We sell bench equipment to biology and teaching laboratories. They ask for a light duty digital orbital shaker that swirls liquid in closed flasks and runs unattended overnight.

1. Volume is 3,000 a year. It is a middle-priced product: cost matters, but not ahead of steady running.
2. The platform stays level and moves on a 20 mm circle without turning. Speed is set digitally from 50 to 300 rpm, with a timer.
3. It carries 4 kg, evenly spread and clamped, at 300 rpm without walking on the bench.
4. It takes four 500 ml flasks (105 mm across) or six 250 ml flasks (85 mm). They may stand loose up to 150 rpm, on a wet platform too.
5. Our clamps need M5 threads, 6 mm deep, at the platform's centre, at (±54, ±54) and at (±48, 0 and ±100) mm. Our slotted rack needs M3 screws on both long sides, 123 mm apart.
6. At most 290 mm wide, 465 mm deep and 135 mm high, with the platform's sweep included.
7. At most 9 kg, so that one person can move it.
8. It meets IP21, works at -10 to 40 °C, and is wiped with mild soap or 70% ethanol.
9. It runs from our 24 V, 1.25 A adapter with a 5.5 x 2.5 mm barrel plug.
10. It has a DE-9 serial socket with jack screws 25 mm apart.
11. The bearings last 20,000 hours at full load.
12. It stops by itself if it jams or shakes badly.

We assemble and test in house. Our regular suppliers cover machining, plastics and rubber moulding, foundry work, sheet metal, wire goods, extrusions, finishing and electronics assembly.

The designer's answer:

**What a 20 mm circle at 300 rpm asks**

1. *Loads.* 300 rpm is 31.4 rad/s, so everything on the platform feels 31.4² x 0.010 = 9.9 m/s². The 4 kg load pulls sideways with 39.5 N, in a direction that turns five times a second. I allow 0.8 kg for the tray, mat and their bearings, which brings the pull to 47 N. At 150 rpm the acceleration is 2.5 m/s², so a loose flask needs a friction coefficient of 0.25.

**Keeping the tray from turning**

2. *Three equal cranks.* Two cranks would guide the tray, but twice a turn their throws line up with the line between the shafts. There the driven crank can't push the other one round. A third crank off that line removes the dead centre. Four cranks would work too, but they add four bearings and one more position that has to match. The shafts stand in a triangle, 122 mm apart across and 158 mm along.

3. *Tray size.* Two 500 ml flasks need 210 mm and three 250 ml flasks need 255 mm. The floor is 222 x 295 mm inside the lips. Tray (226.5), two screw heads (7.5 each) and orbit (20) add up to 261.5 mm, inside the machine's 262 mm.

**Cranks that let the tray lift off**

4. *Eccentric.* Each is one C45 shaft with a post 10 mm off its axis. Below, it runs in two 6000 bearings with centres 20 mm apart. Above, two 688 bearings with centres 9 mm apart carry the tray's bending as a couple. I estimate 1.6 N m on one post, or 1.6 / 0.009 = 178 N on each bearing.

5. *Fits.* The pull turns with the shaft, so it runs round the outer rings. These are pressed in, and the inner rings slip on. On the front crank the belt also pulls steadily one way, round the inner rings; whether they creep must be worked out. Circlips, screws and shoulders stop lifting, so no press fit has to.

6. *Tray release.* The upper bearings sit in stainless cups that stay on the posts. Aluminium mounts under the tray slip over the cups, and one M4 set screw in each mount enters a groove in its cup. Three screws free the tray, and no bearing is disturbed.

**Driving it from a small motor**

7. *Belt.* I allow 0.25 N m at the crank. The 20 W, 1,500 rpm motor gives 20 / 157 = 0.127 N m, so it can't drive the crank directly. Pulleys of 40 and 140 mm pitch diameter reduce by 3.5, and the motor then needs 0.071 N m. A round PU belt is quiet, and it needs no teeth because a slotted disc on a rear crank reports the true speed.

**Balancing a load that changes**

8. *Balance for half the load.* Tray plus 2 kg is 2.8 x 10 = 28 kg mm. Empty or with 4 kg, 20 kg mm is left over, or 20 N at 300 rpm. Balanced for 4 kg, the empty machine would be left with 39.5 N on feet that carry only 74 N.

9. *Where the weights go.* All 28 kg mm on the front crank would sit 79 mm from the tray's middle and twist the machine with 27.6 x 0.079 = 2.2 N m. So the large pulley carries 14 in a cast lobe and each rear crank carries 7 in a steel plate. Together they act under the tray's middle.

**Holding three shafts true**

10. *Iron base.* One casting holds all three bearing wells, bored in one set-up so that the axes are parallel. Separate bearing blocks would need aligning on each machine. The 7 mm plate alone puts about 1.4 kg low down.

11. *Floor.* The base is screwed to a 1.9 mm steel panel. Side flanges 24 mm high stiffen it between the feet.

**Drips, hands and wiping**

12. *Housing.* It is a 3 mm PC-ABS moulding. Folded sheet would need separate collars and sealed corner seams. The collars round the shaft openings stand 2.5 mm high with a 44 mm bore. A cup sweeps 40 mm, which leaves 2 mm all round. The tray roofs the openings at every point of the orbit, and the nuts in its floor are closed at the end.

13. *Mat and side screws.* A ribbed NBR mat grips loose flasks. Four M3 thumb screws in the long lips serve the rack, and their tips overhang the mat by 2.2 mm to keep it in. The mat comes out when clamps go on.

14. *Controls.* Two push knobs set time and speed on a panel sloped at 28°. A polyester overlay covers the panel and the edges of the clear window pane. The controller compares motor speed with the disc's pulses to recognise a jam. An accelerometer, not drawn on its board, is to stop the drive when the frame sways too much.

**Making**

- Housing, knobs: injection moulded, with even walls and draft.
- Mat, feet: compression moulded in open shapes.
- Drive base, weighted pulley: sand cast with 2° draft, then machined on the seats.
- Eccentrics: turned, with the post in an offset fixture, then ground; reliefs at the shoulders.
- Cups, mounts, spacers, motor pulley: turned from bar or tube.
- Tray, bottom panel: laser-cut and folded, with reliefs or gaps where bends meet.
- Counterweights, motor plate, disc: laser-cut. The counterweights' screw holes are drilled.
- Thumb screws: cold headed, with rolled threads.
- Overlay, pane: die-cut.
- Boards, harnesses: from the electronics supplier.
- Bought: motor, belt, bearings, clips, display, encoders, optical switch, rocker, sockets, clinch nuts and screws.

**Assembly**

1. Press the bearings into base and cups, with spacers and circlips.
2. Fit the motor with its pulley flush with the shaft's end.
3. Screw the large pulley, weights and disc to the eccentrics. Slide these in, then add wave washers, shims and clips from below.
4. Screw the cups to the posts; fit the optical switch and belt.
5. Fit nuts, standoffs, controller, drive, switch and sockets to the floor; lay the wires.
6. Build the display and knobs into the housing, plug it in, lower it and screw it on. Add the feet.
7. Press the nuts into the tray and screw the mounts under it. Lower it over the cups and tighten three set screws. Add mat and thumb screws, then run it loaded.

**Check against the brief**

1. Volume and price: the processes suit 3,000 a year; not costed.
2. Orbit and speed: met by design. The throw is 10 mm, and the motor runs at 175 to 1,050 rpm. The timer has its knob, but its firmware isn't shown and must be tested.
3. 4 kg at 300 rpm without walking: to be tested. The 20 N left over needs friction of 20 / 74 = 0.27 empty and 0.18 loaded. The load also stands above the weights, so a rocking couple remains.
4. Flasks: they fit. Loose at 150 rpm on a wet mat: to be tested; I expect slipping from about 165 rpm.
5. Clamp and rack threads: met, with eleven M5, threaded for 7.6 mm against 6, and four M3, 123 mm apart.
6. Size: met, 262 x 420 x 119 mm against 290 x 465 x 135, sweep included.
7. Mass: met. 7.5 kg is specified, and the built machine may come nearer 8 kg, against 9: base 2.0, floor 1.6, pulley 1.2, weights and cranks 1.1, tray 0.8, housing 0.7, the rest 0.7.
8. IP21, temperature and ethanol: to be tested.
9. Adapter: the plug fits. About 8 W is needed at the crank (0.25 x 31.4); the input current is to be tested.
10. Serial socket: met, a DE-9 with jack screws 25 mm apart.
11. Bearing life: to be tested. The upper ones carry 178 + 47 / 6 = 186 N. Ratings of 1.25 to 1.6 kN, by make, give 17,000 to 35,000 hours, so at least 1.33 kN must be specified. The motor's bearings are still to be worked out.
12. Stopping on a jam or heavy shaking: to be tested.

Trade-offs I accept: the balance can't be adjusted. Three cranks overconstrain the tray, so pitch errors go into the play of the fits and the flex of the shafts. They also load the bearings, so this stays open until the wells and mounts have position tolerances. The front feet must come off to reach two housing screws.

design.py (build123d, millimetres) builds the pieces and their assembly, and ends with product, the parts list, where each made piece names the folder of its shop programs. Its other words: bodies: what moves as one, the first standing still; joins: how the copies of a body hold; joints: a tree, each at 0 in the pose drawn; after: joints that move first; holds_by: the pair that keeps a setting, or hand, or load; loose: taken away before the rest moves; flexible: thin and springy; loops: pins that close a linkage; couples: gears, screws, belts and cables; order: each copy with the way it comes from, and how far; show: about six seconds of the product at work; comes_out: pulls right out; in_place: wound, tied or threaded where it sits; carries: the load of its use; yearly: how many are made in a year; spec: the ratings, loads, sizes and flows of such a product; harnesses: wires and cables with their ends, holds and runs, cut to length; tolerances: datums, sizes and fits that matter, by piece. Part 1 of 2:

FILE: design.py
"""Light duty digital orbital shaker: 20 mm orbit, 50 to 300 rpm, 4 kg of load, 24 V DC."""

import math

from build123d import *


# Housing
LENGTH, WIDTH, WALL = 420, 262, 3
RIM_Z, TOP_Z, DECK_Z = 17.5, 87.5, 90
DRAFT, CORE_DRAFT = 1.5, 0.6
FRONT_CORNER_Y, REAR_CORNER_Y, REAR_X = -195, 185, 104
POST_X, POST_Y, POST_STEP = 97.5, -204.5, 4.5  # corner posts stand proud of the bowed front
WAIST_X, RELIEF_WAIST_X, RELIEF_STEP = 117.4, 115.5, 0.8  # depth of the finger ledge
ARCH_Z, SHOULDER, REAR_KNEE = 51, (130, 53), (208.7, 66)
TOP_X, TOP_REAR_Y = 114.5, 192
DECK = (225, 304, 7)  # width, length, corner radius
DECK_Y = 32
RECESS_W, RECESS_Z, RECESS_Y, RECESS_WALL = 54, 36, -196.5, 2
PORT_W, PORT_Z = 72, 42  # opening for the rear sockets
COLLAR_D, COLLAR_BORE, COLLAR_H = 49, 44, 2.5  # drip collars; they lift off over the bearing cups
FRONT_BOSS, REAR_BOSS, BOSS_D = (104, -187), (80, 197), 11

# Control panel, on its own plane: y runs up the slope from the housing's top edge
SLOPE, PANEL_RISE, PANEL_EDGE_Y = 28, 0.8, -128
PANEL = Plane((0, PANEL_EDGE_Y, TOP_Z + PANEL_RISE / math.cos(math.radians(SLOPE)))).rotated((SLOPE, 0, 0))
OVERLAY_TOP, OVERLAY_SIDE, OVERLAY_CORNER, OVERLAY_NOSE = (96.5, 1.5), (103.5, -36), (108, -74), -88.5
OVERLAY_T, PANE_T = 0.25, 1
WINDOW, WINDOW_Y = (76, 17), -29.5
LCD, PANE = (82, 24, 8), (89, 31)
LAMP_AT, LAMP_HOLE = (21, -51.5), 3.2
KNOB_X, KNOB_Y, KNOB_HOLE = 41, -69, 7.2
KNOB_D, KNOB_TOP_D, KNOB_H, KNOB_GAP, KNOB_WALL, POINTER_ANGLE = 29, 27, 12.5, 1.5, 2, -55
KNOBS = [(-KNOB_X, KNOB_Y), (KNOB_X, KNOB_Y)]
PANEL_HOLES = [(LAMP_AT, LAMP_HOLE), *[(at, KNOB_HOLE) for at in KNOBS]]

# Boards
BOARD_T, ENCODER_H, PILOT_D, PILOT_DEPTH = 1.6, 6.5, 2.3, 7
DISPLAY_BOARD, DISPLAY_BOARD_Y, DISPLAY_SCREWS = (124, 66), -45.5, [(-54, -20), (54, -20)]
LCD_PINS = [(2.54 * (i - 2.5), WINDOW_Y - 10) for i in range(6)]
ENCODER_PINS, ENCODER_LUG = [(-2.5, -7.5), (0, -7.5), (2.5, -7.5), (-2.5, 7), (2.5, 7)], 5.6
CONTROLLER, CONTROLLER_Y, CONTROLLER_HOLES, STANDOFF_H = (130, 64), -110, (120, 54), 8

# Bottom panel and feet
FLOOR_Z, FLOOR_T, FLOOR_BEND_R, TAB_CORNER_R = 18, 1.9, 1.5, 2
UNDER_Z = FLOOR_Z - FLOOR_T
SWITCH_TAB_Y, SWITCH_TAB_W, SWITCH_TAB_Z = RECESS_Y + RECESS_WALL + 1, 40, 38.5
SWITCH_Z, SWITCH_RIM, SWITCH_CUT = 28.6, (31, 14, 2), (28.5, 10.5)
PORT_TAB_Y, PORT_TAB_W, PORT_TAB_Z = 205, 84, 46
SIDE_X, SIDE_Y, SIDE_L, SIDE_Z = 111, -5, 270, 40  # side flanges carry the drive's weight to the feet
SOCKET_Z, JACK_X, SERIAL_X, SERIAL_PITCH, JACK_FLATS = 32, -22, 13, 25, 11  # DE-9 and 5.5 x 2.5 barrel
TIES = [(-96, 140, 0), (-96, 40, 0), (-96, -70, 0), (96, 10, 0), (96, -70, 0), (14, -151, 90)]  # x, y and angle of the tie mounts
TIE_MOUNT = (12.5, 12.5, 3.5)
SOUNDER_AT, SOUND_SLOTS_Y = (-22, -53), -156
FOOT_X, FOOT_YS, FOOT_D, FOOT_NECK_D, STUD_COLLAR_H = 99, (-167.5, 174.5), 44, 20, 2

# Drive
THROW, CRANK_ANGLE = 10, -70
DRIVE_Y, CRANK_X, CRANK_Y = 38, 61, 79
CRANKS = [(0, DRIVE_Y - CRANK_Y), (CRANK_X, DRIVE_Y + CRANK_Y), (-CRANK_X, DRIVE_Y + CRANK_Y)]
BASE_T, BASE_X, BASE_SCREW_X, BASE_SCREW_YS, CAST_DRAFT = 7, 86, 74, (-59, 142), 2
WELL_D, WELL_H, WELL_BORE, WELL_LIP_BORE, LIP_H, WELL_CHAMFER = 38, 37, 25.99, 22, 5, 0.8  # M7: the load runs round the outer rings
SPACER_D, SPACER_BORE, SPACER_H = 25.9, 22.225, 12
BEARING_W, SPAN = 8, 28  # 6000; over both bearings of a well
CLIP_GROOVE_D, CLIP_GROOVE_W = 27.2, 1.3  # DIN 472
WAVE_H, SHIM_T, CLIP_T = 0.8, 0.5, 1  # the wave washer holds the shaft down and preloads its bearings with 30 N
CLIP_L = SPAN + WAVE_H + SHIM_T + CLIP_T
SHOULDER_Z = FLOOR_Z + LIP_H + SPAN
JOURNAL_D, JOURNAL_L, GROOVE_D, GROOVE_W = 9.99, 31.6, 9.6, 1.1  # g5, a slip fit; DIN 471
SEAT_D, SEAT_L, HEAD_D, HEAD_H, HEAD_SCREW_R = 13.97, 29, 31, 6, 11
POST_D, POST_L, POST_RELIEF_D, POST_SHOULDER_D, POST_SHOULDER_H, POST_TAP = 7.99, 13.6, 7.6, 10, 1, 8  # g5
HEAD_Z = SHOULDER_Z + SEAT_L
CUP_Z = HEAD_Z + HEAD_H + POST_SHOULDER_H
POST_BEARING_W, CUP_SPAN = 5, 14  # 688; over both bearings of a cup, which take the tray's bending as a couple
INNER_SPACER_D, INNER_SPACER_BORE, INNER_SPACER_H, PILOT_RIM_D, PILOT_RIM_H = 10.5, 8.2, CUP_SPAN - 2 * POST_BEARING_W, 15.6, 0.8
CUP_D, CUP_H, CUP_BORE, CUP_NECK, CUP_GROOVE_D, CUP_GROOVE_W, CUP_CHAMFER = 19.95, 19, 15.99, 11, 19, 4.15, 0.5
CUP_RELIEF_D, CUP_RELIEF_H = 13, 0.5  # the thick neck that takes the set screw bears on the outer ring only
CUP_CLIP_D, CUP_CLIP_W, CUP_CLIP_BORE, CUP_CLIP_Z = 16.8, 1.1, 12.6, CUP_SPAN - POST_BEARING_W - CLIP_T / 2  # DIN 472 groove under the upper bearing
CUP_FIT, WELL_FIT = [-0.008, 0.01], [-0.011, 0.01]  # 16 M7 and 26 M7
MOUNT_D, MOUNT_H, MOUNT_BORE, MOUNT_CHAMFER, MOUNT_SCREW_R, MOUNT_TAP = 31.75, 11, 20, 1, 13, 7
MOUNT_SCREW_ANGLES, SET_DROP, SET_L = (90, 210, 330), 3.5, 6  # the set screw lies SET_DROP under the tray
BELT_D, BELT_Z, BELT_CENTRES, GROOVE_R, TAKE_UP = 4, HEAD_Z - 5, 113, 2.5, 6  # 500 long, stretched by 6%
PULLEY_PITCH_D, PULLEY_H, PULLEY_RIM_BORE, PULLEY_WEB, PULLEY_HUB_D, PULLEY_HUB_H, PULLEY_BORE = 140, 20, 132, 5, 36, 10, 14
# 28 kg mm balance the tray with 2 kg on it: half in front and a quarter on each rear crank, so that they act under its middle
LOBE_R, WEIGHT_R, WEIGHT_HUB_R, WEIGHT_T = 45, 48, 17, 12.7
MOTOR_PITCH_D, MOTOR_HUB_D, MOTOR_HUB_H, MOTOR_RIM = 40, 16, 7, 8
MOTOR_AT = (0, CRANKS[0][1] + BELT_CENTRES)
MOTOR_D, MOTOR_H, MOTOR_SHAFT_D, MOTOR_SHAFT_L, MOTOR_SPIGOT_D, MOTOR_SCREW_R = 42, 28, 5, 20, 16, 16
MOTOR_Z = BELT_Z + MOTOR_RIM / 2 - MOTOR_SHAFT_L  # the pulley is in line when it is flush with the shaft's end
PILLAR_X, PILLAR_D, PILLAR_H, PLATE, PLATE_T = 30, 13, MOTOR_Z - FLOOR_Z, (78, 44, 16), 1.9
PILLAR_TAP, SENSOR_TAP = 10, 8
DISC_D, DISC_T, DISC_SLOTS, SLEEVE_H = 60, 0.61, 24, 7
DISC_DROP = WEIGHT_T + SLEEVE_H + DISC_T
SENSOR_AT, SENSOR_Z, SENSOR_PITCH, SENSOR_POST = (CRANK_X, CRANKS[1][1] - 44), 53, 18, (28, 11)

# Tray
TRAY_W, TRAY_L, TRAY_T, LIP_TOP = 226.5, 300, 2.28, 13  # 222 between the long lips
SIDE_LIP_L, END_LIP_L, LIP_CORNER_R, CORNER_CUT, CORNER_DROP = 244, 176, 1.5, 12.5, 7.5
FLAT_X, FLAT_Y = TRAY_W / 2 - 2 * TRAY_T, TRAY_L / 2 - 2 * TRAY_T
TRAY_Z = CUP_Z + CUP_H
THUMB_Y, THUMB_Z, THUMB_L = 61.5, 8.2, 7
THUMB_HEAD_D, THUMB_HEAD_H, THUMB_NECK_D, THUMB_NECK_H = 8, 3, 5, 4.5
MAT_W, MAT_L, MAT_T, RIB_H, RIB_PITCH, RIBS = 217, 290.5, 3, 1.2, 3.2, 68


def both(x, *ys):
    return [(side * x, y) for y in ys for side in (-1, 1)]


def polar(r, angle):
    return r * math.cos(math.radians(angle)), r * math.sin(math.radians(angle))


# Closed-end M5 nuts for the clamps of one 1000 ml, four 500 ml or six 250 ml flasks (ISO 1773: 131, 105 and 85 across)
CLAMP_POINTS = [(0, 0), *both(54, -54, 54), *both(48, -100, 0, 100)]
MOUNTS = [Location((x, y - DRIVE_Y, 0), 180 if y > DRIVE_Y else 0) for x, y in CRANKS]  # each set screw faces the nearer end
MOUNT_SCREWS = [polar(MOUNT_SCREW_R, a) for a in MOUNT_SCREW_ANGLES]
TRAY_SCREWS = [tuple((place * Pos(u, v)).position)[:2] for place in MOUNTS for u, v in MOUNT_SCREWS]
HEAD_SCREWS = [(0, -HEAD_SCREW_R), (0, HEAD_SCREW_R)]
MOTOR_SCREWS = [polar(MOTOR_SCREW_R, 45 + 90 * i) for i in range(4)]
PILLARS = both(PILLAR_X, MOTOR_AT[1])
SENSOR_SCREWS = [(SENSOR_AT[0] + x, y) for x, y in both(SENSOR_PITCH / 2, SENSOR_AT[1])]
BASE_SCREWS, BOSSES, FEET = both(BASE_SCREW_X, *BASE_SCREW_YS), both(*FRONT_BOSS) + both(*REAR_BOSS), both(FOOT_X, *FOOT_YS)
BOARD_HOLES = both(CONTROLLER_HOLES[0] / 2, -CONTROLLER_HOLES[1] / 2, CONTROLLER_HOLES[1] / 2)
STANDOFFS = [(x, y + CONTROLLER_Y) for x, y in BOARD_HOLES]
UP, DOWN = (Align.CENTER, Align.CENTER, Align.MIN), (Align.CENTER, Align.CENTER, Align.MAX)


def turned(*points):
    """A solid of revolution about z, from (radius, z) corners."""
    with BuildPart() as body:
        with BuildSketch(Plane.XZ):
            Polygon(*points, align=None)
        revolve(axis=Axis.Z)
    return body.part


def ring(outer, bore, height):
    return turned((bore / 2, 0), (outer / 2, 0), (outer / 2, height), (bore / 2, height))


def bent_edge(t, r, width):
    """A quarter bend that starts at y = 0 on a sheet from z = 0 to t, and turns up."""
    with BuildPart() as bend:
        with BuildSketch(Plane.YZ):
            with Locations((0, r + t)):
                Circle(r + t)
                Circle(r, mode=Mode.SUBTRACT)
            Rectangle(r + t, r + t, align=Align.MIN, mode=Mode.INTERSECT)
        extrude(amount=width / 2, both=True)
    return bend.part


def flange(t, r, width, height, corner):
    with BuildPart() as leg:
        add(bent_edge(t, r, width))
        with BuildSketch(Plane.XZ.offset(-r)) as face:
            with Locations((0, r + t)):
                Rectangle(width, height - r - t, align=(Align.CENTER, Align.MIN))
            fillet(face.vertices().group_by(Axis.Y)[-1], corner)
        extrude(amount=-t)
    return leg.part


# ---- Housing and panel


def housing_plan(waist, inset):
    """The rim's outline: bowed front, corner posts, waisted sides, chamfered rear."""
    front, rear = (WIDTH / 2, FRONT_CORNER_Y), (WIDTH / 2, REAR_CORNER_Y)
    with BuildSketch() as plan:
        with BuildLine():
            Polyline((POST_X, POST_Y + POST_STEP), (POST_X, POST_Y), front)
            ThreePointArc(front, (waist, (FRONT_CORNER_Y + REAR_CORNER_Y) / 2), rear)
            Line(rear, (REAR_X, LENGTH / 2))
            mirror(about=Plane.YZ)
            Line((REAR_X, LENGTH / 2), (-REAR_X, LENGTH / 2))
            ThreePointArc((-POST_X, POST_Y + POST_STEP), (0, -LENGTH / 2), (POST_X, POST_Y + POST_STEP))
        make_face()
        if inset:
            offset(amount=-inset, kind=Kind.INTERSECTION)
    return plan.sketch


def overlay_outline(side=0, nose=0, top=0):
    """The overlay's edge, grown by a margin at the sides, the nose and the top."""
    upper, corner = (OVERLAY_TOP[0] + side, OVERLAY_TOP[1] + top), (OVERLAY_CORNER[0] + side, OVERLAY_CORNER[1] - nose)
    with BuildSketch() as outline:
        with BuildLine():
            ThreePointArc(upper, (OVERLAY_SIDE[0] + side, OVERLAY_SIDE[1]), corner)
            mirror(about=Plane.YZ)
            Line(upper, (-upper[0], upper[1]))
            ThreePointArc(corner, (0, OVERLAY_NOSE - nose), (-corner[0], corner[1]))
        make_face()
    return outline.sketch


def housing_body(inset=0):
    """The housing as a solid; with an inset, the room inside it."""
    shoulder, top = Vector(SHOULDER[0], REAR_CORNER_Y, SHOULDER[1]), Vector(TOP_X, REAR_CORNER_Y, TOP_Z)
    knee, rear = Vector(REAR_X - 1, *REAR_KNEE), Vector(0, TOP_REAR_Y, TOP_Z)
    side, corner = Vector(0, 1, 0).cross(top - shoulder), (knee - shoulder).cross(top - shoulder)
    facets = [Plane((s * top.X, top.Y, top.Z), z_dir=(s * n.X, n.Y, n.Z)) for n in (side, corner) for s in (-1, 1)]
    facets.append(Plane(rear, z_dir=(0, TOP_Z - knee.Z, knee.Y - TOP_REAR_Y)))
    with BuildPart() as body:
        with Locations((0, 0, RIM_Z)):
            Box(WIDTH + 20, LENGTH + 20, TOP_Z - RIM_Z - inset, align=UP)
        split(bisect_by=PANEL.offset(-max(PANEL_RISE, inset)), keep=Keep.BOTTOM)
        if not inset:  # the bevelled plateau of the control panel
            loft([PANEL.offset(-3.2) * overlay_outline(15, 12, 2.8), PANEL.offset(0.3) * overlay_outline(1.2, 1.2, 1.2)])
        with BuildSketch(Plane.XY.offset(TOP_Z - inset)):
            with Locations((0, DECK_Y)):
                RectangleRounded(DECK[0] - 2.6 * inset, DECK[1] - 2.6 * inset, DECK[2] - inset)
        extrude(amount=DECK_Z - TOP_Z, taper=25)
        for facet in facets:
            split(bisect_by=facet.offset(-inset), keep=Keep.BOTTOM)
        with BuildSketch(Plane.XY.offset(RIM_Z)):
            add(housing_plan(RELIEF_WAIST_X if inset else WAIST_X, inset))
        extrude(amount=DECK_Z, taper=CORE_DRAFT if inset else DRAFT, mode=Mode.INTERSECT)
    return body.part


def side_arch(width):
    ends = (FRONT_CORNER_Y + 4, RIM_Z), (REAR_CORNER_Y - 4, RIM_Z)
    with BuildPart() as arch:
        with BuildSketch(Plane.YZ):
            with BuildLine():
                ThreePointArc(ends[0], ((FRONT_CORNER_Y + REAR_CORNER_Y) / 2, ARCH_Z), ends[1])
                Line(*ends)
            make_face()
        extrude(amount=width / 2, both=True)
    return arch.part


def notch(width, top, radius, y0, y1):
    """An opening that rises from the rim, with draft, between y0 and y1."""
    lean = (top - RIM_Z) * math.tan(math.radians(1))
    with BuildPart() as opening:
        with BuildSketch(Plane.XZ.offset(-y0)) as face:
            Polygon((-width / 2, RIM_Z), (width / 2, RIM_Z), (width / 2 - lean, top), (lean - width / 2, top), align=None)
            fillet(face.vertices().group_by(Axis.Y)[-1], radius)
        extrude(amount=y0 - y1)
    return opening.part


def housing_moulding():
    with BuildPart() as relief:
        add(side_arch(WIDTH + 20))
        with BuildSketch(Plane((0, 0, ARCH_Z + 1), x_dir=(-1, 0, 0), z_dir=(0, 0, -1))):
            add(housing_plan(RELIEF_WAIST_X, RELIEF_STEP / 2))
        extrude(amount=ARCH_Z, taper=CORE_DRAFT, mode=Mode.SUBTRACT)
    seat = PANEL.offset(-WALL - ENCODER_H)
    with BuildPart() as posts:  # upright posts whose slanted ends carry the display board
        with BuildSketch(Plane((0, 0, TOP_Z), x_dir=(-1, 0, 0), z_dir=(0, 0, -1))):
            with Locations(*[(x, seat.from_local_coords((x, y, 3)).Y) for x, y in DISPLAY_SCREWS]):
                SlotOverall(10.5, 6.2, rotation=90)
        extrude(amount=30, taper=CORE_DRAFT)
        split(bisect_by=seat)
    with BuildPart() as inside:
        for grow, mode in ((RECESS_WALL, Mode.ADD), (0, Mode.SUBTRACT)):  # wall round the switch recess
            with BuildSketch(Plane.XY.offset(RIM_Z)):
                with Locations((0, RECESS_Y - 15)):
                    RectangleRounded(RECESS_W + 1 + 2 * grow, 30 + 2 * grow, 4 + grow)
            extrude(amount=40, taper=-CORE_DRAFT if grow else CORE_DRAFT, mode=mode)
        add(notch(SWITCH_RIM[0] + 2, RECESS_Z + 0.6, 0.5, RECESS_Y - 2, RECESS_Y + 5), mode=Mode.SUBTRACT)
        with BuildSketch(Plane.XY.offset(FLOOR_Z + 1)):  # ribs from the rear bosses to the wall
            with Locations(*both(REAR_BOSS[0], REAR_BOSS[1] + 9)):
                Rectangle(1.2, 9)
        extrude(amount=70, taper=-CORE_DRAFT)
        with Locations(*[(x, y, FLOOR_Z) for x, y in BOSSES]):
            add(turned((3, 0), (BOSS_D / 2, 0), (BOSS_D / 2 + 0.65, 70), (2.4, 70), (3, 9)))
        add(posts.part)
        add(housing_body(WALL - PANEL_RISE), mode=Mode.INTERSECT)
    with BuildPart() as housing:
        add(housing_body())
        add(relief.part, mode=Mode.SUBTRACT)
        add(housing_body(WALL), mode=Mode.SUBTRACT)
        add(inside.part)
        add(notch(RECESS_W, RECESS_Z, 3, -LENGTH / 2 - 5, RECESS_Y - 6), mode=Mode.SUBTRACT)
        add(notch(PORT_W, PORT_Z, 3, LENGTH / 2 - 6, LENGTH / 2 + 5), mode=Mode.SUBTRACT)
        with Locations(*[(x, y, DECK_Z) for x, y in CRANKS]):
            Cone(COLLAR_D / 2 + 0.3, COLLAR_D / 2, COLLAR_H, align=UP)
        with Locations(*[(x, y, DECK_Z + COLLAR_H) for x, y in CRANKS]):
            Cone(COLLAR_BORE / 2 + 0.2, COLLAR_BORE / 2, COLLAR_H + WALL + 1, align=DOWN, mode=Mode.SUBTRACT)
        with Locations((0, DECK_Y, DECK_Z)):  # stub of the sprue
            Cone(3, 2.8, COLLAR_H, align=UP)
        loft([PANEL * overlay_outline(0.2, 0.2, 0.2), PANEL.offset(0.6) * overlay_outline(0.6, 0.6, 0.6)], mode=Mode.SUBTRACT)
        with BuildSketch(PANEL.offset(-PANE_T)):  # seat of the pane
            with Locations((0, WINDOW_Y)):
                RectangleRounded(PANE[0] + 0.4, PANE[1] + 0.4, 1.5)
        extrude(amount=PANE_T + 0.1, taper=-SLOPE - 4, mode=Mode.SUBTRACT)
        with BuildSketch(PANEL.offset(-WALL)):  # the window flares inward, so that it draws upright
            with Locations((0, WINDOW_Y)):
                RectangleRounded(LCD[0] + 4, LCD[1] + 4, 2.5)
        extrude(amount=WALL - PANE_T, taper=SLOPE + 4, mode=Mode.SUBTRACT)
    return housing.part


def make_housing():
    with BuildPart() as housing:
        add(housing_moulding())
        with Locations(PANEL.offset(-WALL - ENCODER_H)):
            with Locations(*DISPLAY_SCREWS):
                Cylinder(PILOT_D / 2, PILOT_DEPTH, align=UP, mode=Mode.SUBTRACT)
        for at, d in PANEL_HOLES:
            with Locations(PANEL * Pos(*at)):
                Cylinder(d / 2, WALL, align=DOWN, mode=Mode.SUBTRACT)
    return housing.part


def make_overlay():
    with BuildPart() as overlay:
        with BuildSketch() as film:
            add(overlay_outline())
            fillet(film.vertices(), 1)
            with Locations((0, WINDOW_Y)):
                RectangleRounded(*WINDOW, 0.5, mode=Mode.SUBTRACT)
            with Locations(*KNOBS):
                Circle(9, mode=Mode.SUBTRACT)
            with Locations(LAMP_AT):
                Circle(1.7, mode=Mode.SUBTRACT)
        extrude(amount=OVERLAY_T)
    return overlay.part


def make_pane():
    with BuildPart() as pane:
        with BuildSketch():
            RectangleRounded(*PANE, 1.5)
        extrude(amount=PANE_T)
    return pane.part


def make_knob():
    roof, socket = KNOB_H - KNOB_WALL, 6.8
    with BuildPart() as knob:
        Cone(KNOB_D / 2, KNOB_TOP_D / 2, KNOB_H, align=UP)
        fillet(knob.edges().sort_by(Axis.Z)[-1], 1)
        Cone(KNOB_D / 2 - KNOB_WALL, KNOB_TOP_D / 2 - KNOB_WALL + 0.2, roof, align=UP, mode=Mode.SUBTRACT)
        with Locations((0, 0, roof)):
            Cone(4.5, 4.7, socket, align=DOWN)
        with BuildSketch(Plane.XY.offset(roof - socket)):  # socket for the 6 mm D-shaft
            Circle(3.15)
            with Locations((0, 1.65)):
                Rectangle(7, 3, align=(Align.CENTER, Align.MIN), mode=Mode.SUBTRACT)
        extrude(amount=socket, taper=CORE_DRAFT, mode=Mode.SUBTRACT)
        with Locations(*[(x, y, roof) for x, y in [*both(1.5, 1.9), polar(3.4, 220), polar(3.4, 320)]]):  # crush ribs, 0.2 tight across the shaft
            Cylinder(0.5, socket - 0.8, align=DOWN)
        with Locations((0, 0, KNOB_H + 0.5)):
            with PolarLocations(KNOB_TOP_D / 2 + 0.65, 24, start_angle=7.5):  # grip notches
                Cone(0.3, 1, 4, align=DOWN, mode=Mode.SUBTRACT)
        with BuildSketch(Plane.XY.offset(KNOB_H)):  # pointer line
            with Locations((0, 7.5)):
                SlotOverall(9, 1.1, rotation=90)
        extrude(amount=-0.4, mode=Mode.SUBTRACT)
    return knob.part


def make_display_board():
    with BuildPart() as board:
        with BuildSketch():
            with Locations((0, DISPLAY_BOARD_Y)):
                RectangleRounded(*DISPLAY_BOARD, 2)
            with Locations(*DISPLAY_SCREWS):
                Circle(1.6, mode=Mode.SUBTRACT)
            with Locations(*LCD_PINS, *[(x + u, y + v) for x, y in KNOBS for u, v in ENCODER_PINS]):
                Circle(0.5, mode=Mode.SUBTRACT)
            with Locations(*[(LAMP_AT[0] + x, y) for x, y in both(1.27, LAMP_AT[1])]):
                Circle(0.45, mode=Mode.SUBTRACT)
            with Locations(*[(x + u, y) for x, y in KNOBS for u in (-ENCODER_LUG, ENCODER_LUG)]):
                SlotOverall(2.8, 1.5, rotation=90, mode=Mode.SUBTRACT)
        extrude(amount=BOARD_T)
    return board.part


def make_controller_board():
    with BuildPart() as board:
        with BuildSketch():
            RectangleRounded(*CONTROLLER, 2)
            with Locations(*BOARD_HOLES):
                Circle(1.6, mode=Mode.SUBTRACT)
        extrude(amount=BOARD_T)
    return board.part


# ---- Bottom panel and feet

SWITCH_BEND_Y, PORT_BEND_Y = SWITCH_TAB_Y + FLOOR_T + FLOOR_BEND_R, PORT_TAB_Y - FLOOR_T - FLOOR_BEND_R
SIDE_BENDS = [Location((side * (SIDE_X - FLOOR_T - FLOOR_BEND_R), SIDE_Y, 0), -90 * side) for side in (-1, 1)]


def floor_outline():
    with BuildSketch() as floor:
        add(housing_plan(RELIEF_WAIST_X, WALL + 0.5))
        fillet([v for v in floor.vertices() if abs(v.X) > POST_X + 4], 3)
        with Locations((0, SWITCH_BEND_Y)):
            Rectangle(RECESS_W + 8, 30, align=(Align.CENTER, Align.MAX), mode=Mode.SUBTRACT)
        for place, width in ((Pos(0, PORT_BEND_Y), PORT_TAB_W), *[(place, SIDE_L) for place in SIDE_BENDS]):
            with Locations(place):
                Rectangle(width + 3, 30, align=(Align.CENTER, Align.MIN), mode=Mode.SUBTRACT)
                with Locations(*both(width / 2 + 1.5, 12)):  # bend reliefs
                    SlotOverall(30, 3, rotation=90, mode=Mode.SUBTRACT)
        for places, d in ((BASE_SCREWS + both(*FRONT_BOSS), 5.5), (FEET, 6.4), (STANDOFFS, 4.2)):
            with Locations(*places):
                Circle(d / 2, mode=Mode.SUBTRACT)
        with Locations(*both(*REAR_BOSS)):  # the front screws locate the housing; these slots let it shrink and grow
            SlotOverall(7.5, 5.5, rotation=90, mode=Mode.SUBTRACT)
        with Locations((SOUNDER_AT[0], SOUND_SLOTS_Y)):
            with GridLocations(6, 0, 7, 1):
                SlotOverall(24, 3, rotation=90, mode=Mode.SUBTRACT)
    return floor.sketch


def socket_holes():
    """Cut-outs of the DE-9 socket and the barrel jack, about their common centre line."""
    with BuildSketch() as keyed:
        Circle(6.2)
        Rectangle(14, JACK_FLATS + 0.4, mode=Mode.INTERSECT)
    with BuildSketch() as holes:
        with Locations((SERIAL_X, 0)):
            Trapezoid(20.4, 11, 80, rotation=180)
        fillet(holes.vertices(), 2.5)
        with Locations(*[(SERIAL_X + x, y) for x, y in both(SERIAL_PITCH / 2, 0)]):
            Circle(1.65)
        with Locations((JACK_X, 0)):
            add(keyed.sketch)
    return holes.sketch


def make_bottom_panel():
    with BuildPart() as panel:
        extrude(floor_outline(), FLOOR_T, dir=(0, 0, 1))
        with Locations(Location((0, SWITCH_BEND_Y, 0), 180)):
            add(flange(FLOOR_T, FLOOR_BEND_R, SWITCH_TAB_W, SWITCH_TAB_Z - UNDER_Z, TAB_CORNER_R))
        with Locations((0, PORT_BEND_Y)):
            add(flange(FLOOR_T, FLOOR_BEND_R, PORT_TAB_W, PORT_TAB_Z - UNDER_Z, TAB_CORNER_R))
        with Locations(*SIDE_BENDS):
            add(flange(FLOOR_T, FLOOR_BEND_R, SIDE_L, SIDE_Z - UNDER_Z, TAB_CORNER_R))
        with BuildSketch(Plane.XZ.offset(-SWITCH_TAB_Y)):
            with Locations((0, SWITCH_Z - UNDER_Z)):
                Rectangle(*SWITCH_CUT)
        extrude(amount=-FLOOR_T, mode=Mode.SUBTRACT)
        with BuildSketch(Plane.XZ.offset(-PORT_TAB_Y)):
            with Locations((0, SOCKET_Z - UNDER_Z)):
                add(socket_holes())
        extrude(amount=FLOOR_T, mode=Mode.SUBTRACT)
    return panel.part


def make_foot_stud():
    """Its collar seats on the bottom panel, and its hexagon is keyed in the rubber."""
    with BuildPart() as stud:
        Cylinder(2.5, 8, align=UP)
        Cylinder(5, STUD_COLLAR_H, align=DOWN)
        with BuildSketch(Plane.XY.offset(-STUD_COLLAR_H)):
            RegularPolygon(6.5, 6, major_radius=False)
        extrude(amount=-2)
    return stud.part


def make_foot():
    lip, neck = FOOT_D / 2, FOOT_NECK_D / 2
    with BuildPart() as foot:
        with BuildSketch(Plane.XZ):
            with BuildLine():
                Polyline((neck, -3.5), (neck - 0.2, 0), (0, 0), (0, -9))
                RadiusArc((0, -9), (lip - 4, -UNDER_Z), 27)
                Polyline((lip - 4, -UNDER_Z), (lip, -UNDER_Z), (lip, 1 - UNDER_Z))
                RadiusArc((lip, 1 - UNDER_Z), (neck, -3.5), -26)
            make_face()
        revolve(axis=Axis.Z)
        add(make_foot_stud(), mode=Mode.SUBTRACT)
    return foot.part


# ---- Drive


def base_casting(stock=0):
    """The drive base before its holes are cut; stock lies on its underside and on the tops."""
    front, rear, lean = BASE_SCREW_YS[0] - 13, BASE_SCREW_YS[1] + 12, math.tan(math.radians(CAST_DRAFT))
    half = [(BASE_X, front), (BASE_X, front + 26), (34, -12), (34, 22), (BASE_X, 58), (BASE_X, rear), (40, rear), (26, 112)]
    with BuildPart() as base:
        with BuildSketch(Plane.XY.offset(-stock)) as plate:
            Polygon(*half, *[(-x, y) for x, y in reversed(half)], align=None)
            fillet(plate.vertices(), 9)
        extrude(amount=BASE_T + stock, taper=CAST_DRAFT)
        for places, d, height in ((CRANKS, WELL_D, WELL_H), (PILLARS, PILLAR_D, PILLAR_H)):
            with BuildSketch(Plane.XY.offset(height + stock)):
                with Locations(*places):
                    Circle(d / 2 - stock * lean)
            extrude(amount=BASE_T - height - stock, taper=-CAST_DRAFT)
        with BuildSketch(Plane.XY.offset(SENSOR_Z - FLOOR_Z + stock)):
            with Locations(SENSOR_AT):
                SlotOverall(*[size - 2 * stock * lean for size in SENSOR_POST])
        extrude(amount=BASE_T - SENSOR_Z + FLOOR_Z - stock, taper=-CAST_DRAFT)
        top = base.faces().filter_by(Plane.XY).filter_by_position(Axis.Z, BASE_T - 1, BASE_T + 1)[0]
        fillet([edge for wire in top.inner_wires() for edge in wire.edges()], 3)
    return base.part


def blind_tap(d, pitch, depth):
    """A tapped hole below z = 0, with its tap drill three pitches deeper."""
    core, floor = (d - pitch) / 2, -depth - 3 * pitch
    return turned((0, 0), (0, floor - 0.6 * core), (core, floor), (core, -depth), (d / 2, -depth), (d / 2, 0))


def make_drive_base():
    with BuildPart() as base:
        add(base_casting())
        with Locations(*CRANKS):
            Cylinder(WELL_LIP_BORE / 2, WELL_H, align=UP, mode=Mode.SUBTRACT)
            with Locations((0, 0, LIP_H)):
                Cylinder(WELL_BORE / 2, WELL_H, align=UP, mode=Mode.SUBTRACT)
            with Locations((0, 0, LIP_H + SPAN)):
                Cylinder(CLIP_GROOVE_D / 2, CLIP_GROOVE_W, align=UP, mode=Mode.SUBTRACT)
            with Locations((0, 0, WELL_H)):
                Cone(WELL_BORE / 2, WELL_BORE / 2 + WELL_CHAMFER, WELL_CHAMFER, align=DOWN, mode=Mode.SUBTRACT)
        with Locations(*BASE_SCREWS):
            Cylinder(2.5, BASE_T, align=UP, mode=Mode.SUBTRACT)
        with Locations(*[(x, y, PILLAR_H) for x, y in PILLARS]):
            add(blind_tap(4, 0.7, PILLAR_TAP), mode=Mode.SUBTRACT)
        with Locations(*[(x, y, SENSOR_Z - FLOOR_Z) for x, y in SENSOR_SCREWS]):
            add(blind_tap(3, 0.5, SENSOR_TAP), mode=Mode.SUBTRACT)
    return base.part


def make_eccentric():
    journal, seat, head, top = JOURNAL_D / 2, SEAT_D / 2, HEAD_D / 2, SEAT_L + HEAD_H
    post, tip = POST_D / 2, POST_SHOULDER_H + POST_L
    with BuildPart() as eccentric:
        add(turned((0, -JOURNAL_L), (journal - 0.5, -JOURNAL_L), (journal, 0.5 - JOURNAL_L), (journal, 0), (seat, 0), (seat, SEAT_L), (head, SEAT_L), (head, top), (0, top)))
        with Locations((0, 0, -CLIP_L), (0, 0, -GROOVE_W)):  # circlip groove and grinding relief
            add(ring(SEAT_D, GROOVE_D, GROOVE_W), mode=Mode.SUBTRACT)
        with Locations((THROW, 0, top)):
            add(turned((0, 0), (POST_SHOULDER_D / 2, 0), (POST_SHOULDER_D / 2, POST_SHOULDER_H), (post, POST_SHOULDER_H),
                       (post, tip - 0.4), (post - 0.4, tip), (0, tip)))
        with Locations((THROW, 0, top + POST_SHOULDER_H)):  # grinding relief
            add(ring(POST_SHOULDER_D, POST_RELIEF_D, GROOVE_W), mode=Mode.SUBTRACT)
        with Locations((THROW, 0, top + tip)):
            add(blind_tap(5, 0.8, POST_TAP), mode=Mode.SUBTRACT)
        with Locations(*[(x, y, SEAT_L) for x, y in HEAD_SCREWS]):
            Cylinder(2, HEAD_H, align=UP, mode=Mode.SUBTRACT)
    return eccentric.part


def make_spacer():
    return ring(SPACER_D, SPACER_BORE, SPACER_H)


def make_inner_spacer():
    """Its rim keeps it in line in the cup until the post passes through."""
    with BuildPart() as spacer:
        add(ring(INNER_SPACER_D, INNER_SPACER_BORE, INNER_SPACER_H))
        with Locations((0, 0, (INNER_SPACER_H - PILOT_RIM_H) / 2)):
            add(ring(PILOT_RIM_D, INNER_SPACER_BORE, PILOT_RIM_H))
    return spacer.part


def make_bearing_cup():
    r, bore, neck = CUP_D / 2, CUP_BORE / 2, CUP_NECK / 2
    with BuildPart() as cup:
        add(turned((bore + 0.3, 0), (r, 0), (r, CUP_H - CUP_CHAMFER), (r - CUP_CHAMFER, CUP_H), (neck, CUP_H), (neck, CUP_SPAN), (bore, CUP_SPAN), (bore, 0.3)))
        with Locations((0, 0, CUP_H - SET_DROP - CUP_GROOVE_W / 2)):  # the set screw's point lies in this groove, so the tray can't lift
            add(ring(CUP_D + 1, CUP_GROOVE_D, CUP_GROOVE_W), mode=Mode.SUBTRACT)
        with Locations((0, 0, CUP_SPAN)):
            Cylinder(CUP_RELIEF_D / 2, CUP_RELIEF_H, align=UP, mode=Mode.SUBTRACT)
        with Locations((0, 0, CUP_CLIP_Z)):  # a circlip in this groove keeps the cup from lifting off its bearings
            Cylinder(CUP_CLIP_D / 2, CUP_CLIP_W, mode=Mode.SUBTRACT)
    return cup.part


def make_mount():
    """A socket for a bearing cup, below z = 0."""
    r, bore = MOUNT_D / 2, MOUNT_BORE / 2
    with BuildPart() as mount:
        add(turned((bore, 0), (bore, MOUNT_CHAMFER - MOUNT_H), (bore + MOUNT_CHAMFER, -MOUNT_H), (r, -MOUNT_H), (r, 0)))
        with Locations(*MOUNT_SCREWS):
            add(blind_tap(3, 0.5, MOUNT_TAP), mode=Mode.SUBTRACT)
        with Locations(Location((0, 0, -SET_DROP), (90, 0, 0))):
            Cylinder(2, MOUNT_D, align=UP, mode=Mode.SUBTRACT)
    return mount.part


def belt_groove(pitch_d):
    """A round-bottomed groove about z = 0, for a cord whose middle runs at pitch_d."""
    with BuildPart() as groove:
        with BuildSketch(Plane.XZ):
            with Locations(((pitch_d - BELT_D) / 2, 0)):
                SlotOverall(12, 2 * GROOVE_R, align=(Align.MIN, Align.CENTER))
        revolve(axis=Axis.Z)
    return groove.part


def pulley_casting(stock=0):
    """Web, rim, hub and lobe below z = 0; stock lies on the top, round the rim and under the hub."""
    rim, hub, lean = (PULLEY_PITCH_D + BELT_D) / 2, PULLEY_HUB_D / 2, (PULLEY_H - PULLEY_WEB) * math.tan(math.radians(CAST_DRAFT))
    with BuildPart() as pocket:
        with BuildSketch(Plane.XY.offset(-PULLEY_H)) as mouth:
            Circle(PULLEY_RIM_BORE / 2 + lean / 2)
            Rectangle(rim, 2 * rim, align=(Align.MIN, Align.CENTER), mode=Mode.INTERSECT)
            Circle(LOBE_R + lean / 2)
            fillet(mouth.vertices().filter_by_position(Axis.X, -0.1, 0.1), 5)
        extrude(amount=PULLEY_H - PULLEY_WEB, taper=CAST_DRAFT)
        fillet(pocket.faces().sort_by(Axis.Z)[-1].edges(), 3)
    with BuildPart() as pulley:
        add(turned((0, stock), (0, -PULLEY_H), (rim + stock, -PULLEY_H), (rim + 1.3 * stock, stock)))
        add(pocket.part, mode=Mode.SUBTRACT)
        add(turned((0, -PULLEY_WEB), (0, -PULLEY_HUB_H - stock), (hub - stock / 2, -PULLEY_HUB_H - stock), (hub + 2.5, -PULLEY_WEB)))
        fillet(pulley.edges().filter_by(GeomType.CIRCLE).filter_by(lambda edge: abs(edge.radius - hub - 2.5) < 0.01), 3)
    return pulley.part


def make_weighted_pulley():
    with BuildPart() as pulley:
        add(pulley_casting())
        with Locations((0, 0, BELT_Z - HEAD_Z)):
            add(belt_groove(PULLEY_PITCH_D), mode=Mode.SUBTRACT)
        Cylinder(PULLEY_BORE / 2, PULLEY_HUB_H, align=DOWN, mode=Mode.SUBTRACT)
        with Locations(*HEAD_SCREWS):
            Cylinder(2.25, PULLEY_HUB_H, align=DOWN, mode=Mode.SUBTRACT)
    return pulley.part


def weight_outline():
    with BuildSketch() as outline:
        Circle(WEIGHT_R)
        Rectangle(WEIGHT_R, 2 * WEIGHT_R, align=(Align.MAX, Align.CENTER), mode=Mode.INTERSECT)
        Circle(WEIGHT_HUB_R)
        fillet(outline.vertices().filter_by_position(Axis.X, -0.1, 0.1), 3)
        Circle(PULLEY_BORE / 2 + 0.15, mode=Mode.SUBTRACT)
    return outline.sketch


def make_counterweight():
    with BuildPart() as weight:
        extrude(weight_outline(), WEIGHT_T, dir=(0, 0, 1))
        with Locations(*HEAD_SCREWS):
            Cylinder(2.25, WEIGHT_T, align=UP, mode=Mode.SUBTRACT)
    return weight.part


def make_motor_pulley():
    rim, bore, end = (MOTOR_PITCH_D + BELT_D) / 2, MOTOR_SHAFT_D / 2, -MOTOR_RIM / 2 - MOTOR_HUB_H
    with BuildPart() as pulley:
        add(turned((bore, end), (MOTOR_HUB_D / 2, end), (MOTOR_HUB_D / 2, -MOTOR_RIM / 2), (rim, -MOTOR_RIM / 2), (rim, MOTOR_RIM / 2), (bore, MOTOR_RIM / 2)))
        add(belt_groove(MOTOR_PITCH_D), mode=Mode.SUBTRACT)
        with Locations(Location((0, 0, end + MOTOR_HUB_H / 2), (90, 0, 0))):
            Cylinder(1.5, MOTOR_HUB_D, align=UP, mode=Mode.SUBTRACT)
    return pulley.part


def make_motor_plate():
    with BuildPart() as plate:
        with BuildSketch():
            RectangleRounded(*PLATE)
            Circle(MOTOR_SPIGOT_D / 2 + 0.15, mode=Mode.SUBTRACT)
            with Locations(*MOTOR_SCREWS):
                Circle(1.7, mode=Mode.SUBTRACT)
            with Locations(*both(PILLAR_X, -TAKE_UP / 2)):  # the motor slides back to tension the belt
                SlotOverall(TAKE_UP + 5.5, 4.5, rotation=90, mode=Mode.SUBTRACT)
        extrude(amount=PLATE_T)
    return plate.part


def make_encoder_disc():
    with BuildPart() as disc:
        with BuildSketch():
            Circle(DISC_D / 2)
            Circle(PULLEY_BORE / 2 + 0.1, mode=Mode.SUBTRACT)
            with Locations(*HEAD_SCREWS):
                Circle(2.25, mode=Mode.SUBTRACT)
            with PolarLocations(DISC_D / 2 - 4.5, DISC_SLOTS):
                SlotOverall(6, 2.8, mode=Mode.SUBTRACT)
        extrude(amount=DISC_T)
    return disc.part


# ---- Tray

CORNERS = [(sx, sy, math.degrees(math.atan2(-sx, sy))) for sx in (-1, 1) for sy in (-1, 1)]
CORNER_W = CORNER_CUT * math.sqrt(2)
CORNER_PLACES = [Location((sx * (FLAT_X - CORNER_CUT / 2), sy * (FLAT_Y - CORNER_CUT / 2), 0), angle) for sx, sy, angle in CORNERS]
LIP_PLACES = [(Location((0, 0, 0), angle) * Pos(0, reach), length) for angle, reach, length in
              ((0, FLAT_Y, END_LIP_L), (180, FLAT_Y, END_LIP_L), (90, FLAT_X, SIDE_LIP_L), (270, FLAT_X, SIDE_LIP_L))]


def tray_floor():
    with BuildSketch() as floor:
        Rectangle(2 * FLAT_X, 2 * FLAT_Y)
        chamfer(floor.vertices(), CORNER_CUT)
        with Locations(*CLAMP_POINTS):
            Circle(3.2, mode=Mode.SUBTRACT)
    return floor.sketch


def corner_tip():
    """The rounded point of a turned-down corner, beyond its bend."""
    with BuildSketch() as tip:
        Polygon((-CORNER_W / 2, 0), (CORNER_W / 2, 0), (0, CORNER_DROP - TRAY_T + 2.2), align=None)
        fillet(tip.vertices().sort_by(Axis.Y)[-1], 5)
    return tip.sketch


def make_tray():
    with BuildPart() as corner:
        add(bent_edge(TRAY_T, TRAY_T, CORNER_W))
        with BuildSketch(Plane.XZ.offset(-TRAY_T)):
            with Locations((0, 2 * TRAY_T)):
                add(corner_tip())
        extrude(amount=-TRAY_T)
    with BuildPart() as tray:
        extrude(tray_floor(), TRAY_T, dir=(0, 0, 1))
        for place, length in LIP_PLACES:
            add(place * flange(TRAY_T, TRAY_T, length, LIP_TOP, LIP_CORNER_R))
        for place in CORNER_PLACES:
            add(place * Location((0, 0, TRAY_T), (0, 180, 0)) * corner.part)
        with Locations(*[(x, y, TRAY_T) for x, y in TRAY_SCREWS]):
            CounterSinkHole(1.8, 3.4, TRAY_T, 90)
        with BuildSketch(Plane.YZ):
            with Locations(*both(THUMB_Y, THUMB_Z)):
                Circle(2.1)
        extrude(amount=TRAY_W, both=True, mode=Mode.SUBTRACT)
    return tray.part


def make_mat():
    with BuildPart() as mat:
        with BuildSketch(Plane.XZ):
            Rectangle(MAT_W, MAT_T - RIB_H, align=(Align.CENTER, Align.MIN))
            with Locations((0, MAT_T - RIB_H)):
                with GridLocations(RIB_PITCH, 0, RIBS, 1):
                    Trapezoid(2.4, RIB_H, 58, align=(Align.CENTER, Align.MIN))
        extrude(amount=MAT_L / 2, both=True)
    return mat.part


def make_thumb_screw():
    head, neck, top = THUMB_HEAD_D / 2, THUMB_NECK_D / 2, THUMB_NECK_H + THUMB_HEAD_H
    return turned((0, -THUMB_L), (1.2, -THUMB_L), (1.5, 0.3 - THUMB_L), (1.5, 0), (neck, 0), (neck, THUMB_NECK_H), (head - 0.4, THUMB_NECK_H),
                  (head, THUMB_NECK_H + 0.4), (head, top - 0.4), (head - 0.4, top), (0, top))  # M3; the head's rolled knurl is drawn plain


# ---- Bought parts


def make_screw(d, length, head_d, head_h, dome=0.0):
    with BuildPart() as screw:
        Cylinder(head_d / 2, head_h, align=UP)
        if dome:
            fillet(screw.edges().sort_by(Axis.Z)[-1], dome)
        Cylinder(d / 2, length, align=DOWN)
    return screw.part


def make_countersunk_screw(d, length):
    return turned((0, -length), (d / 2, -length), (d / 2, -0.62 * d), (1.12 * d, 0), (0, 0))


def make_set_screw(d, length):
    return turned((0, -length), (0.4 * d, -length), (d / 2, 0.12 * d - length), (d / 2, 0), (0, 0))


def make_clinch_nut(d, shank, body, height):
    return turned((d / 2, -0.9), (shank / 2, -0.9), (shank / 2, 0), (body / 2, 0), (body / 2, height), (d / 2, height))


def make_blind_nut():
    return turned((2.5, -1.4), (3.2, -1.4), (3.2, 0), (4.35, 0), (4.35, 2), (3.15, 2), (3.15, 10.2), (0, 10.2), (0, 9.2), (2.1, 8), (2.1, 6.2), (2.5, 6.2))


def make_wave_washer():
    thickness, rise = 0.2, (WAVE_H - 0.2) / 2
    rims = [Edge.make_spline([(*polar(r, a), rise + rise * math.cos(math.radians(3 * a))) for a in range(0, 360, 10)], periodic=True) for r in (5.1, 8)]
    with BuildPart() as washer:
        extrude(Face.make_surface_from_curves(*rims), amount=thickness, dir=(0, 0, 1))
    return washer.part


def make_bearing(outer, bore, width, land):
    """The outer ring with its shields and balls, and the inner ring, whose outside is land; the balls are drawn as one ring."""
    r, band, gap, pitch_r, ball_r = outer / 2, 0.43 * outer, land / 2 + 0.1, (outer + bore) / 4, 0.15 * (outer - bore)
    with BuildPart() as outer_ring:
        add(turned((band, 0), (r, 0), (r, width), (band, width), (band, width - 0.3), (gap, width - 0.3), (gap, 0.3), (band, 0.3)))
        with Locations((0, 0, width / 2)):
            Torus(pitch_r, ball_r)
    with BuildPart() as inner_ring:
        add(ring(land, bore, width))
        with Locations((0, 0, width / 2)):
            Torus(pitch_r, ball_r + 0.05, mode=Mode.SUBTRACT)
    return outer_ring.part, inner_ring.part


def make_circlip(outer, bore, thickness, shift, lug_r, gap):
    """A ring that thins toward its two lugs; shift is positive for a shaft and negative for a bore."""
    with BuildPart() as clip:
        with BuildSketch():
            with Locations((0, max(shift, 0))):
                Circle(outer / 2)
            with Locations((0, min(shift, 0))):
                Circle(bore / 2, mode=Mode.SUBTRACT)
            lugs = [polar(lug_r, -90 + side * math.degrees((gap / 2 + 1.6) / lug_r)) for side in (-1, 1)]
            with Locations(*lugs):
                Circle(1.6)
                Circle(0.75, mode=Mode.SUBTRACT)
            Rectangle(gap + 0.6, outer, align=(Align.CENTER, Align.MAX), mode=Mode.SUBTRACT)
        extrude(amount=thickness)
    return clip.part


def make_cup_circlip():
    """Its lugs point outward, so its round bore clears the inner spacer; it is drawn at one width."""
    with BuildPart() as clip:
        with BuildSketch():
            Circle(CUP_CLIP_D / 2)
            Circle(CUP_CLIP_BORE / 2, mode=Mode.SUBTRACT)
            Rectangle(4, CUP_CLIP_D, align=(Align.CENTER, Align.MAX), mode=Mode.SUBTRACT)
            with Locations(*both(3.2, -6.5)):
                Circle(0.5, mode=Mode.SUBTRACT)
        extrude(amount=CLIP_T)
    return clip.part


def make_hex_nut(d, flats, height):
    with BuildPart() as nut:
        with BuildSketch():
            RegularPolygon(flats / 2, 6, major_radius=False)
            Circle(d / 2, mode=Mode.SUBTRACT)
        extrude(amount=height)
    return nut.part


def make_tie_mount():
    with BuildPart() as mount:
        Box(*TIE_MOUNT[:2], 1, align=UP)
        Box(4.5, 7, TIE_MOUNT[2], align=UP)
        with Locations((0, 0, 1)):
            Box(4.5, 3.5, 1.4, align=UP, mode=Mode.SUBTRACT)
    return mount.part


def make_belt():
    a = math.asin((PULLEY_PITCH_D - MOTOR_PITCH_D) / 2 / BELT_CENTRES)
    big, small = PULLEY_PITCH_D / 2, MOTOR_PITCH_D / 2
    start, end = (big * math.cos(a), big * math.sin(a)), (small * math.cos(a), BELT_CENTRES + small * math.sin(a))
    with BuildPart() as belt:
        with BuildLine() as middle:
            Line(start, end)
            ThreePointArc(end, (0, BELT_CENTRES + small), (-end[0], end[1]))
            Line((-end[0], end[1]), (-start[0], start[1]))
            ThreePointArc((-start[0], start[1]), (0, -big), start)
        with BuildSketch(Plane((*start, 0), z_dir=(-math.sin(a), math.cos(a), 0))):
            Circle(BELT_D / 2)
        sweep(path=middle.wire())
    return belt.part


def make_motor():
    with BuildPart() as motor:
        Cylinder(MOTOR_D / 2, MOTOR_H, align=DOWN)
        Cylinder(MOTOR_SPIGOT_D / 2, 1.5, align=UP)
        with Locations((0, 0, -20)):
            Cylinder(MOTOR_SHAFT_D / 2 + 0.02, 30, align=UP, mode=Mode.SUBTRACT)
        with Locations(*MOTOR_SCREWS):
            Cylinder(1.5, 6, align=DOWN, mode=Mode.SUBTRACT)
    return motor.part


def make_motor_shaft():
    with BuildPart() as shaft:
        with Locations((0, 0, -20)):
            Cylinder(MOTOR_SHAFT_D / 2 - 0.01, 20 + MOTOR_SHAFT_L, align=UP)
        with Locations((0, -3, 4)):
            Box(5, 2, 16, align=UP, mode=Mode.SUBTRACT)
    return shaft.part


def make_optical_switch():
    with BuildPart() as fork:
        Box(SENSOR_PITCH + 7, 8, 3, align=UP)
        with Locations((0, 9.5, 0)):
            Box(9, 27, 13, align=UP)
        with Locations((0, 17.5, 4.5)):
            Box(9, 11, 4.5, align=UP, mode=Mode.SUBTRACT)
        with Locations(*both(SENSOR_PITCH / 2, 0)):
            Cylinder(1.6, 3, align=UP, mode=Mode.SUBTRACT)
    return fork.part


def make_switch_body():
    end = SWITCH_CUT[0] / 2 - 0.15
    with BuildPart() as body:
        Box(*SWITCH_RIM, align=UP)
        chamfer(body.faces().sort_by(Axis.Z)[-1].edges(), 0.5)
        Box(2 * end, SWITCH_CUT[1] - 0.3, 16, align=DOWN)
        with BuildSketch(Plane.XZ):  # snap wedges
            Polygon((end, -FLOOR_T + 0.1), (end, -9), (end + 0.7, -FLOOR_T - 0.4), align=None)
            mirror(about=Plane.YZ)
        extrude(amount=2.5, both=True)
        with Locations((0, 0, -6)):
            Box(25.4, 9, 10, align=UP, mode=Mode.SUBTRACT)
        with Locations(Location((0, 0, 1), (90, 0, 0))):
            Cylinder(0.65, 9.9, mode=Mode.SUBTRACT)
        with Locations((0, 0, -16), (-10, 0, -16)):
            Box(0.8, 4.8, 7.5, align=DOWN)
    return body.part


def make_switch_rocker():
    with BuildPart() as rocker:
        with BuildSketch(Plane.XZ):
            Circle(12.4)
            Polygon((0, 1.5), (-12.4, 3.7), (-12.4, -2.5), (12.4, -2.5), (12.4, 3.7), align=None, mode=Mode.INTERSECT)
        extrude(amount=4.3, both=True)
        Cylinder(0.6, 9.8, rotation=(90, 0, 0))
    return rocker.part


def make_jack():
    with BuildPart() as jack:
        add(turned((0, -14), (6, -14), (6, 0), (6.9, 0), (6.9, 2), (3.15, 2), (3.15, -8), (1.22, -8), (1.22, 1), (0, 1)))
        with Locations((0, JACK_FLATS / 2 + 1, 0), (0, -JACK_FLATS / 2 - 1, 0)):
            Box(12, 2, 14, align=DOWN, mode=Mode.SUBTRACT)
        with Locations(*[(0, y, -14) for y in (-4, 0, 4)]):
            Box(2.2, 0.4, 4.5, align=DOWN)
    return jack.part

def make_serial_socket():
    """DE-9, fitted from behind; its flange's front face lies on z = 0."""
    with BuildPart() as socket:
        Box(31, 12.5, 3, align=DOWN)
        with BuildSketch(Plane.XY.offset(-6)) as shell:
            Trapezoid(17.4, 8, 80, rotation=180)
            fillet(shell.vertices(), 2)
        extrude(amount=12)
        pins = [(2.77 * (i - 2), 1.42) for i in range(5)] + [(2.77 * (i - 1.5), -1.42) for i in range(4)]
        with Locations(*[(x, y, 6) for x, y in pins]):
            Cylinder(0.55, 5, align=DOWN, mode=Mode.SUBTRACT)
        with Locations(*[(x, y, -6) for x, y in pins]):
            Cylinder(0.7, 3, align=DOWN)
        with Locations(*both(SERIAL_PITCH / 2, 0)):
            Cylinder(1.42, 3, align=DOWN, mode=Mode.SUBTRACT)
    return socket.part


def make_jack_screw():
    with BuildPart() as screw:
        add(make_hex_nut(2.84, 4.75, 4))
        Cylinder(2.3, 0.5, align=UP)
        Cylinder(1.42, 6, align=DOWN)
    return screw.part


def make_encoder_body():
    with BuildPart() as body:
        Box(12, 13.2, ENCODER_H, align=DOWN)
        Cylinder(3.5, 5, align=UP)
        with Locations(*[(x, y, 1.5 - ENCODER_H) for x, y in ENCODER_PINS]):
            Box(0.8, 0.4, 5, align=DOWN)
        with Locations(*[(x, 0.9 * y, 1.5 - ENCODER_H) for x, y in ENCODER_PINS]):
            Box(0.8, 1.9, 0.4)
        with Locations(*[(x, y, -ENCODER_H) for x, y in both(ENCODER_LUG, 0)]):
            Box(0.6, 2.1, 3, align=DOWN)
        with Locations((0, 0, -3)):
            Cylinder(2.55, 8, align=UP, mode=Mode.SUBTRACT)
    return body.part


def make_encoder_shaft():
    with BuildPart() as shaft:
        add(turned((0, -2.5), (2.5, -2.5), (2.5, 5.5), (3, 5.5), (3, 15), (0, 15)))
        with Locations((0, 3.5, 8)):
            Box(6, 4, 7, align=UP, mode=Mode.SUBTRACT)
    return shaft.part


def make_lcd():
    with BuildPart() as lcd:
        Box(*LCD, align=UP)
        with Locations(*[(x, y - WINDOW_Y) for x, y in LCD_PINS]):
            Box(0.6, 0.6, 3.5, align=DOWN)
    return lcd.part


def make_lcd_segments():
    bars = {"a": (0, 5), "b": (2.7, 2.5), "c": (2.7, -2.5), "d": (0, -5), "e": (-2.7, -2.5), "f": (-2.7, 2.5), "g": (0, 0)}
    digits = {-32: "abcdef", -24: "abcdef", -14.5: "abcdef", -6.5: "abcdef", 16: "abcdg", 24: "abcdef", 32: "abcdef"}
    with BuildPart() as segments:
        with BuildSketch():
            for x, lit in digits.items():
                for u, v in (bars[name] for name in lit):
                    with Locations((x + u, v)):
                        Rectangle(*((0.9, 5.9) if u else (6.3, 0.9)))
            with Locations((-19.25, -2), (-19.25, 2)):
                Rectangle(0.9, 0.9)
        extrude(amount=0.05)
    return segments.part


def make_lamp():
    lead = WALL + ENCODER_H - 4.5 + 3
    with BuildPart() as lamp:
        Cylinder(1.5, 5.2, align=UP)
        fillet(lamp.edges().sort_by(Axis.Z)[-1], 1.4)
        Cylinder(1.9, 1, align=UP)
        with Locations(*both(1.27, 0)):
            Box(0.5, 0.5, lead, align=DOWN)
    return lamp.part


# ---- Places

FLIP = Rot(180, 0, 0)
ORBIT = polar(THROW, CRANK_ANGLE)
ON_TRAY = Pos(ORBIT[0], DRIVE_Y + ORBIT[1], TRAY_Z)
ON_CRANKS = [Location((x, y, SHOULDER_Z), CRANK_ANGLE) for x, y in CRANKS]
POSTS = [(x + ORBIT[0], y + ORBIT[1]) for x, y in CRANKS]
ON_MOUNTS = [ON_TRAY * place for place in MOUNTS]
ON_PANEL = PANEL.location
ON_DISPLAY_BOARD = ON_PANEL * Pos(0, 0, -WALL - ENCODER_H - BOARD_T)
ON_LIPS = [ON_TRAY * Location((x, y, THUMB_Z), (0, math.copysign(90, x), 0)) for x, y in both(TRAY_W / 2, -THUMB_Y, THUMB_Y)]
ON_SWITCH = Location((0, SWITCH_TAB_Y, SWITCH_Z), (90, 0, 0))
ON_JACK = Pos(JACK_X, PORT_TAB_Y, SOCKET_Z) * Rot(0, 0, 180) * Rot(90, 0, 0)
ON_SERIAL = Pos(SERIAL_X, PORT_TAB_Y - FLOOR_T, SOCKET_Z) * Rot(0, 0, 180) * Rot(90, 0, 0)
CONTROLLER_Z = UNDER_Z + STANDOFF_H

if __name__ == "__main__":
    m5x10, m4x10, m3x6 = make_screw(5, 10, 9.5, 3.7, 2), make_screw(4, 10, 8, 3.1, 1.7), make_screw(3, 6, 5.6, 2.4, 1.3)
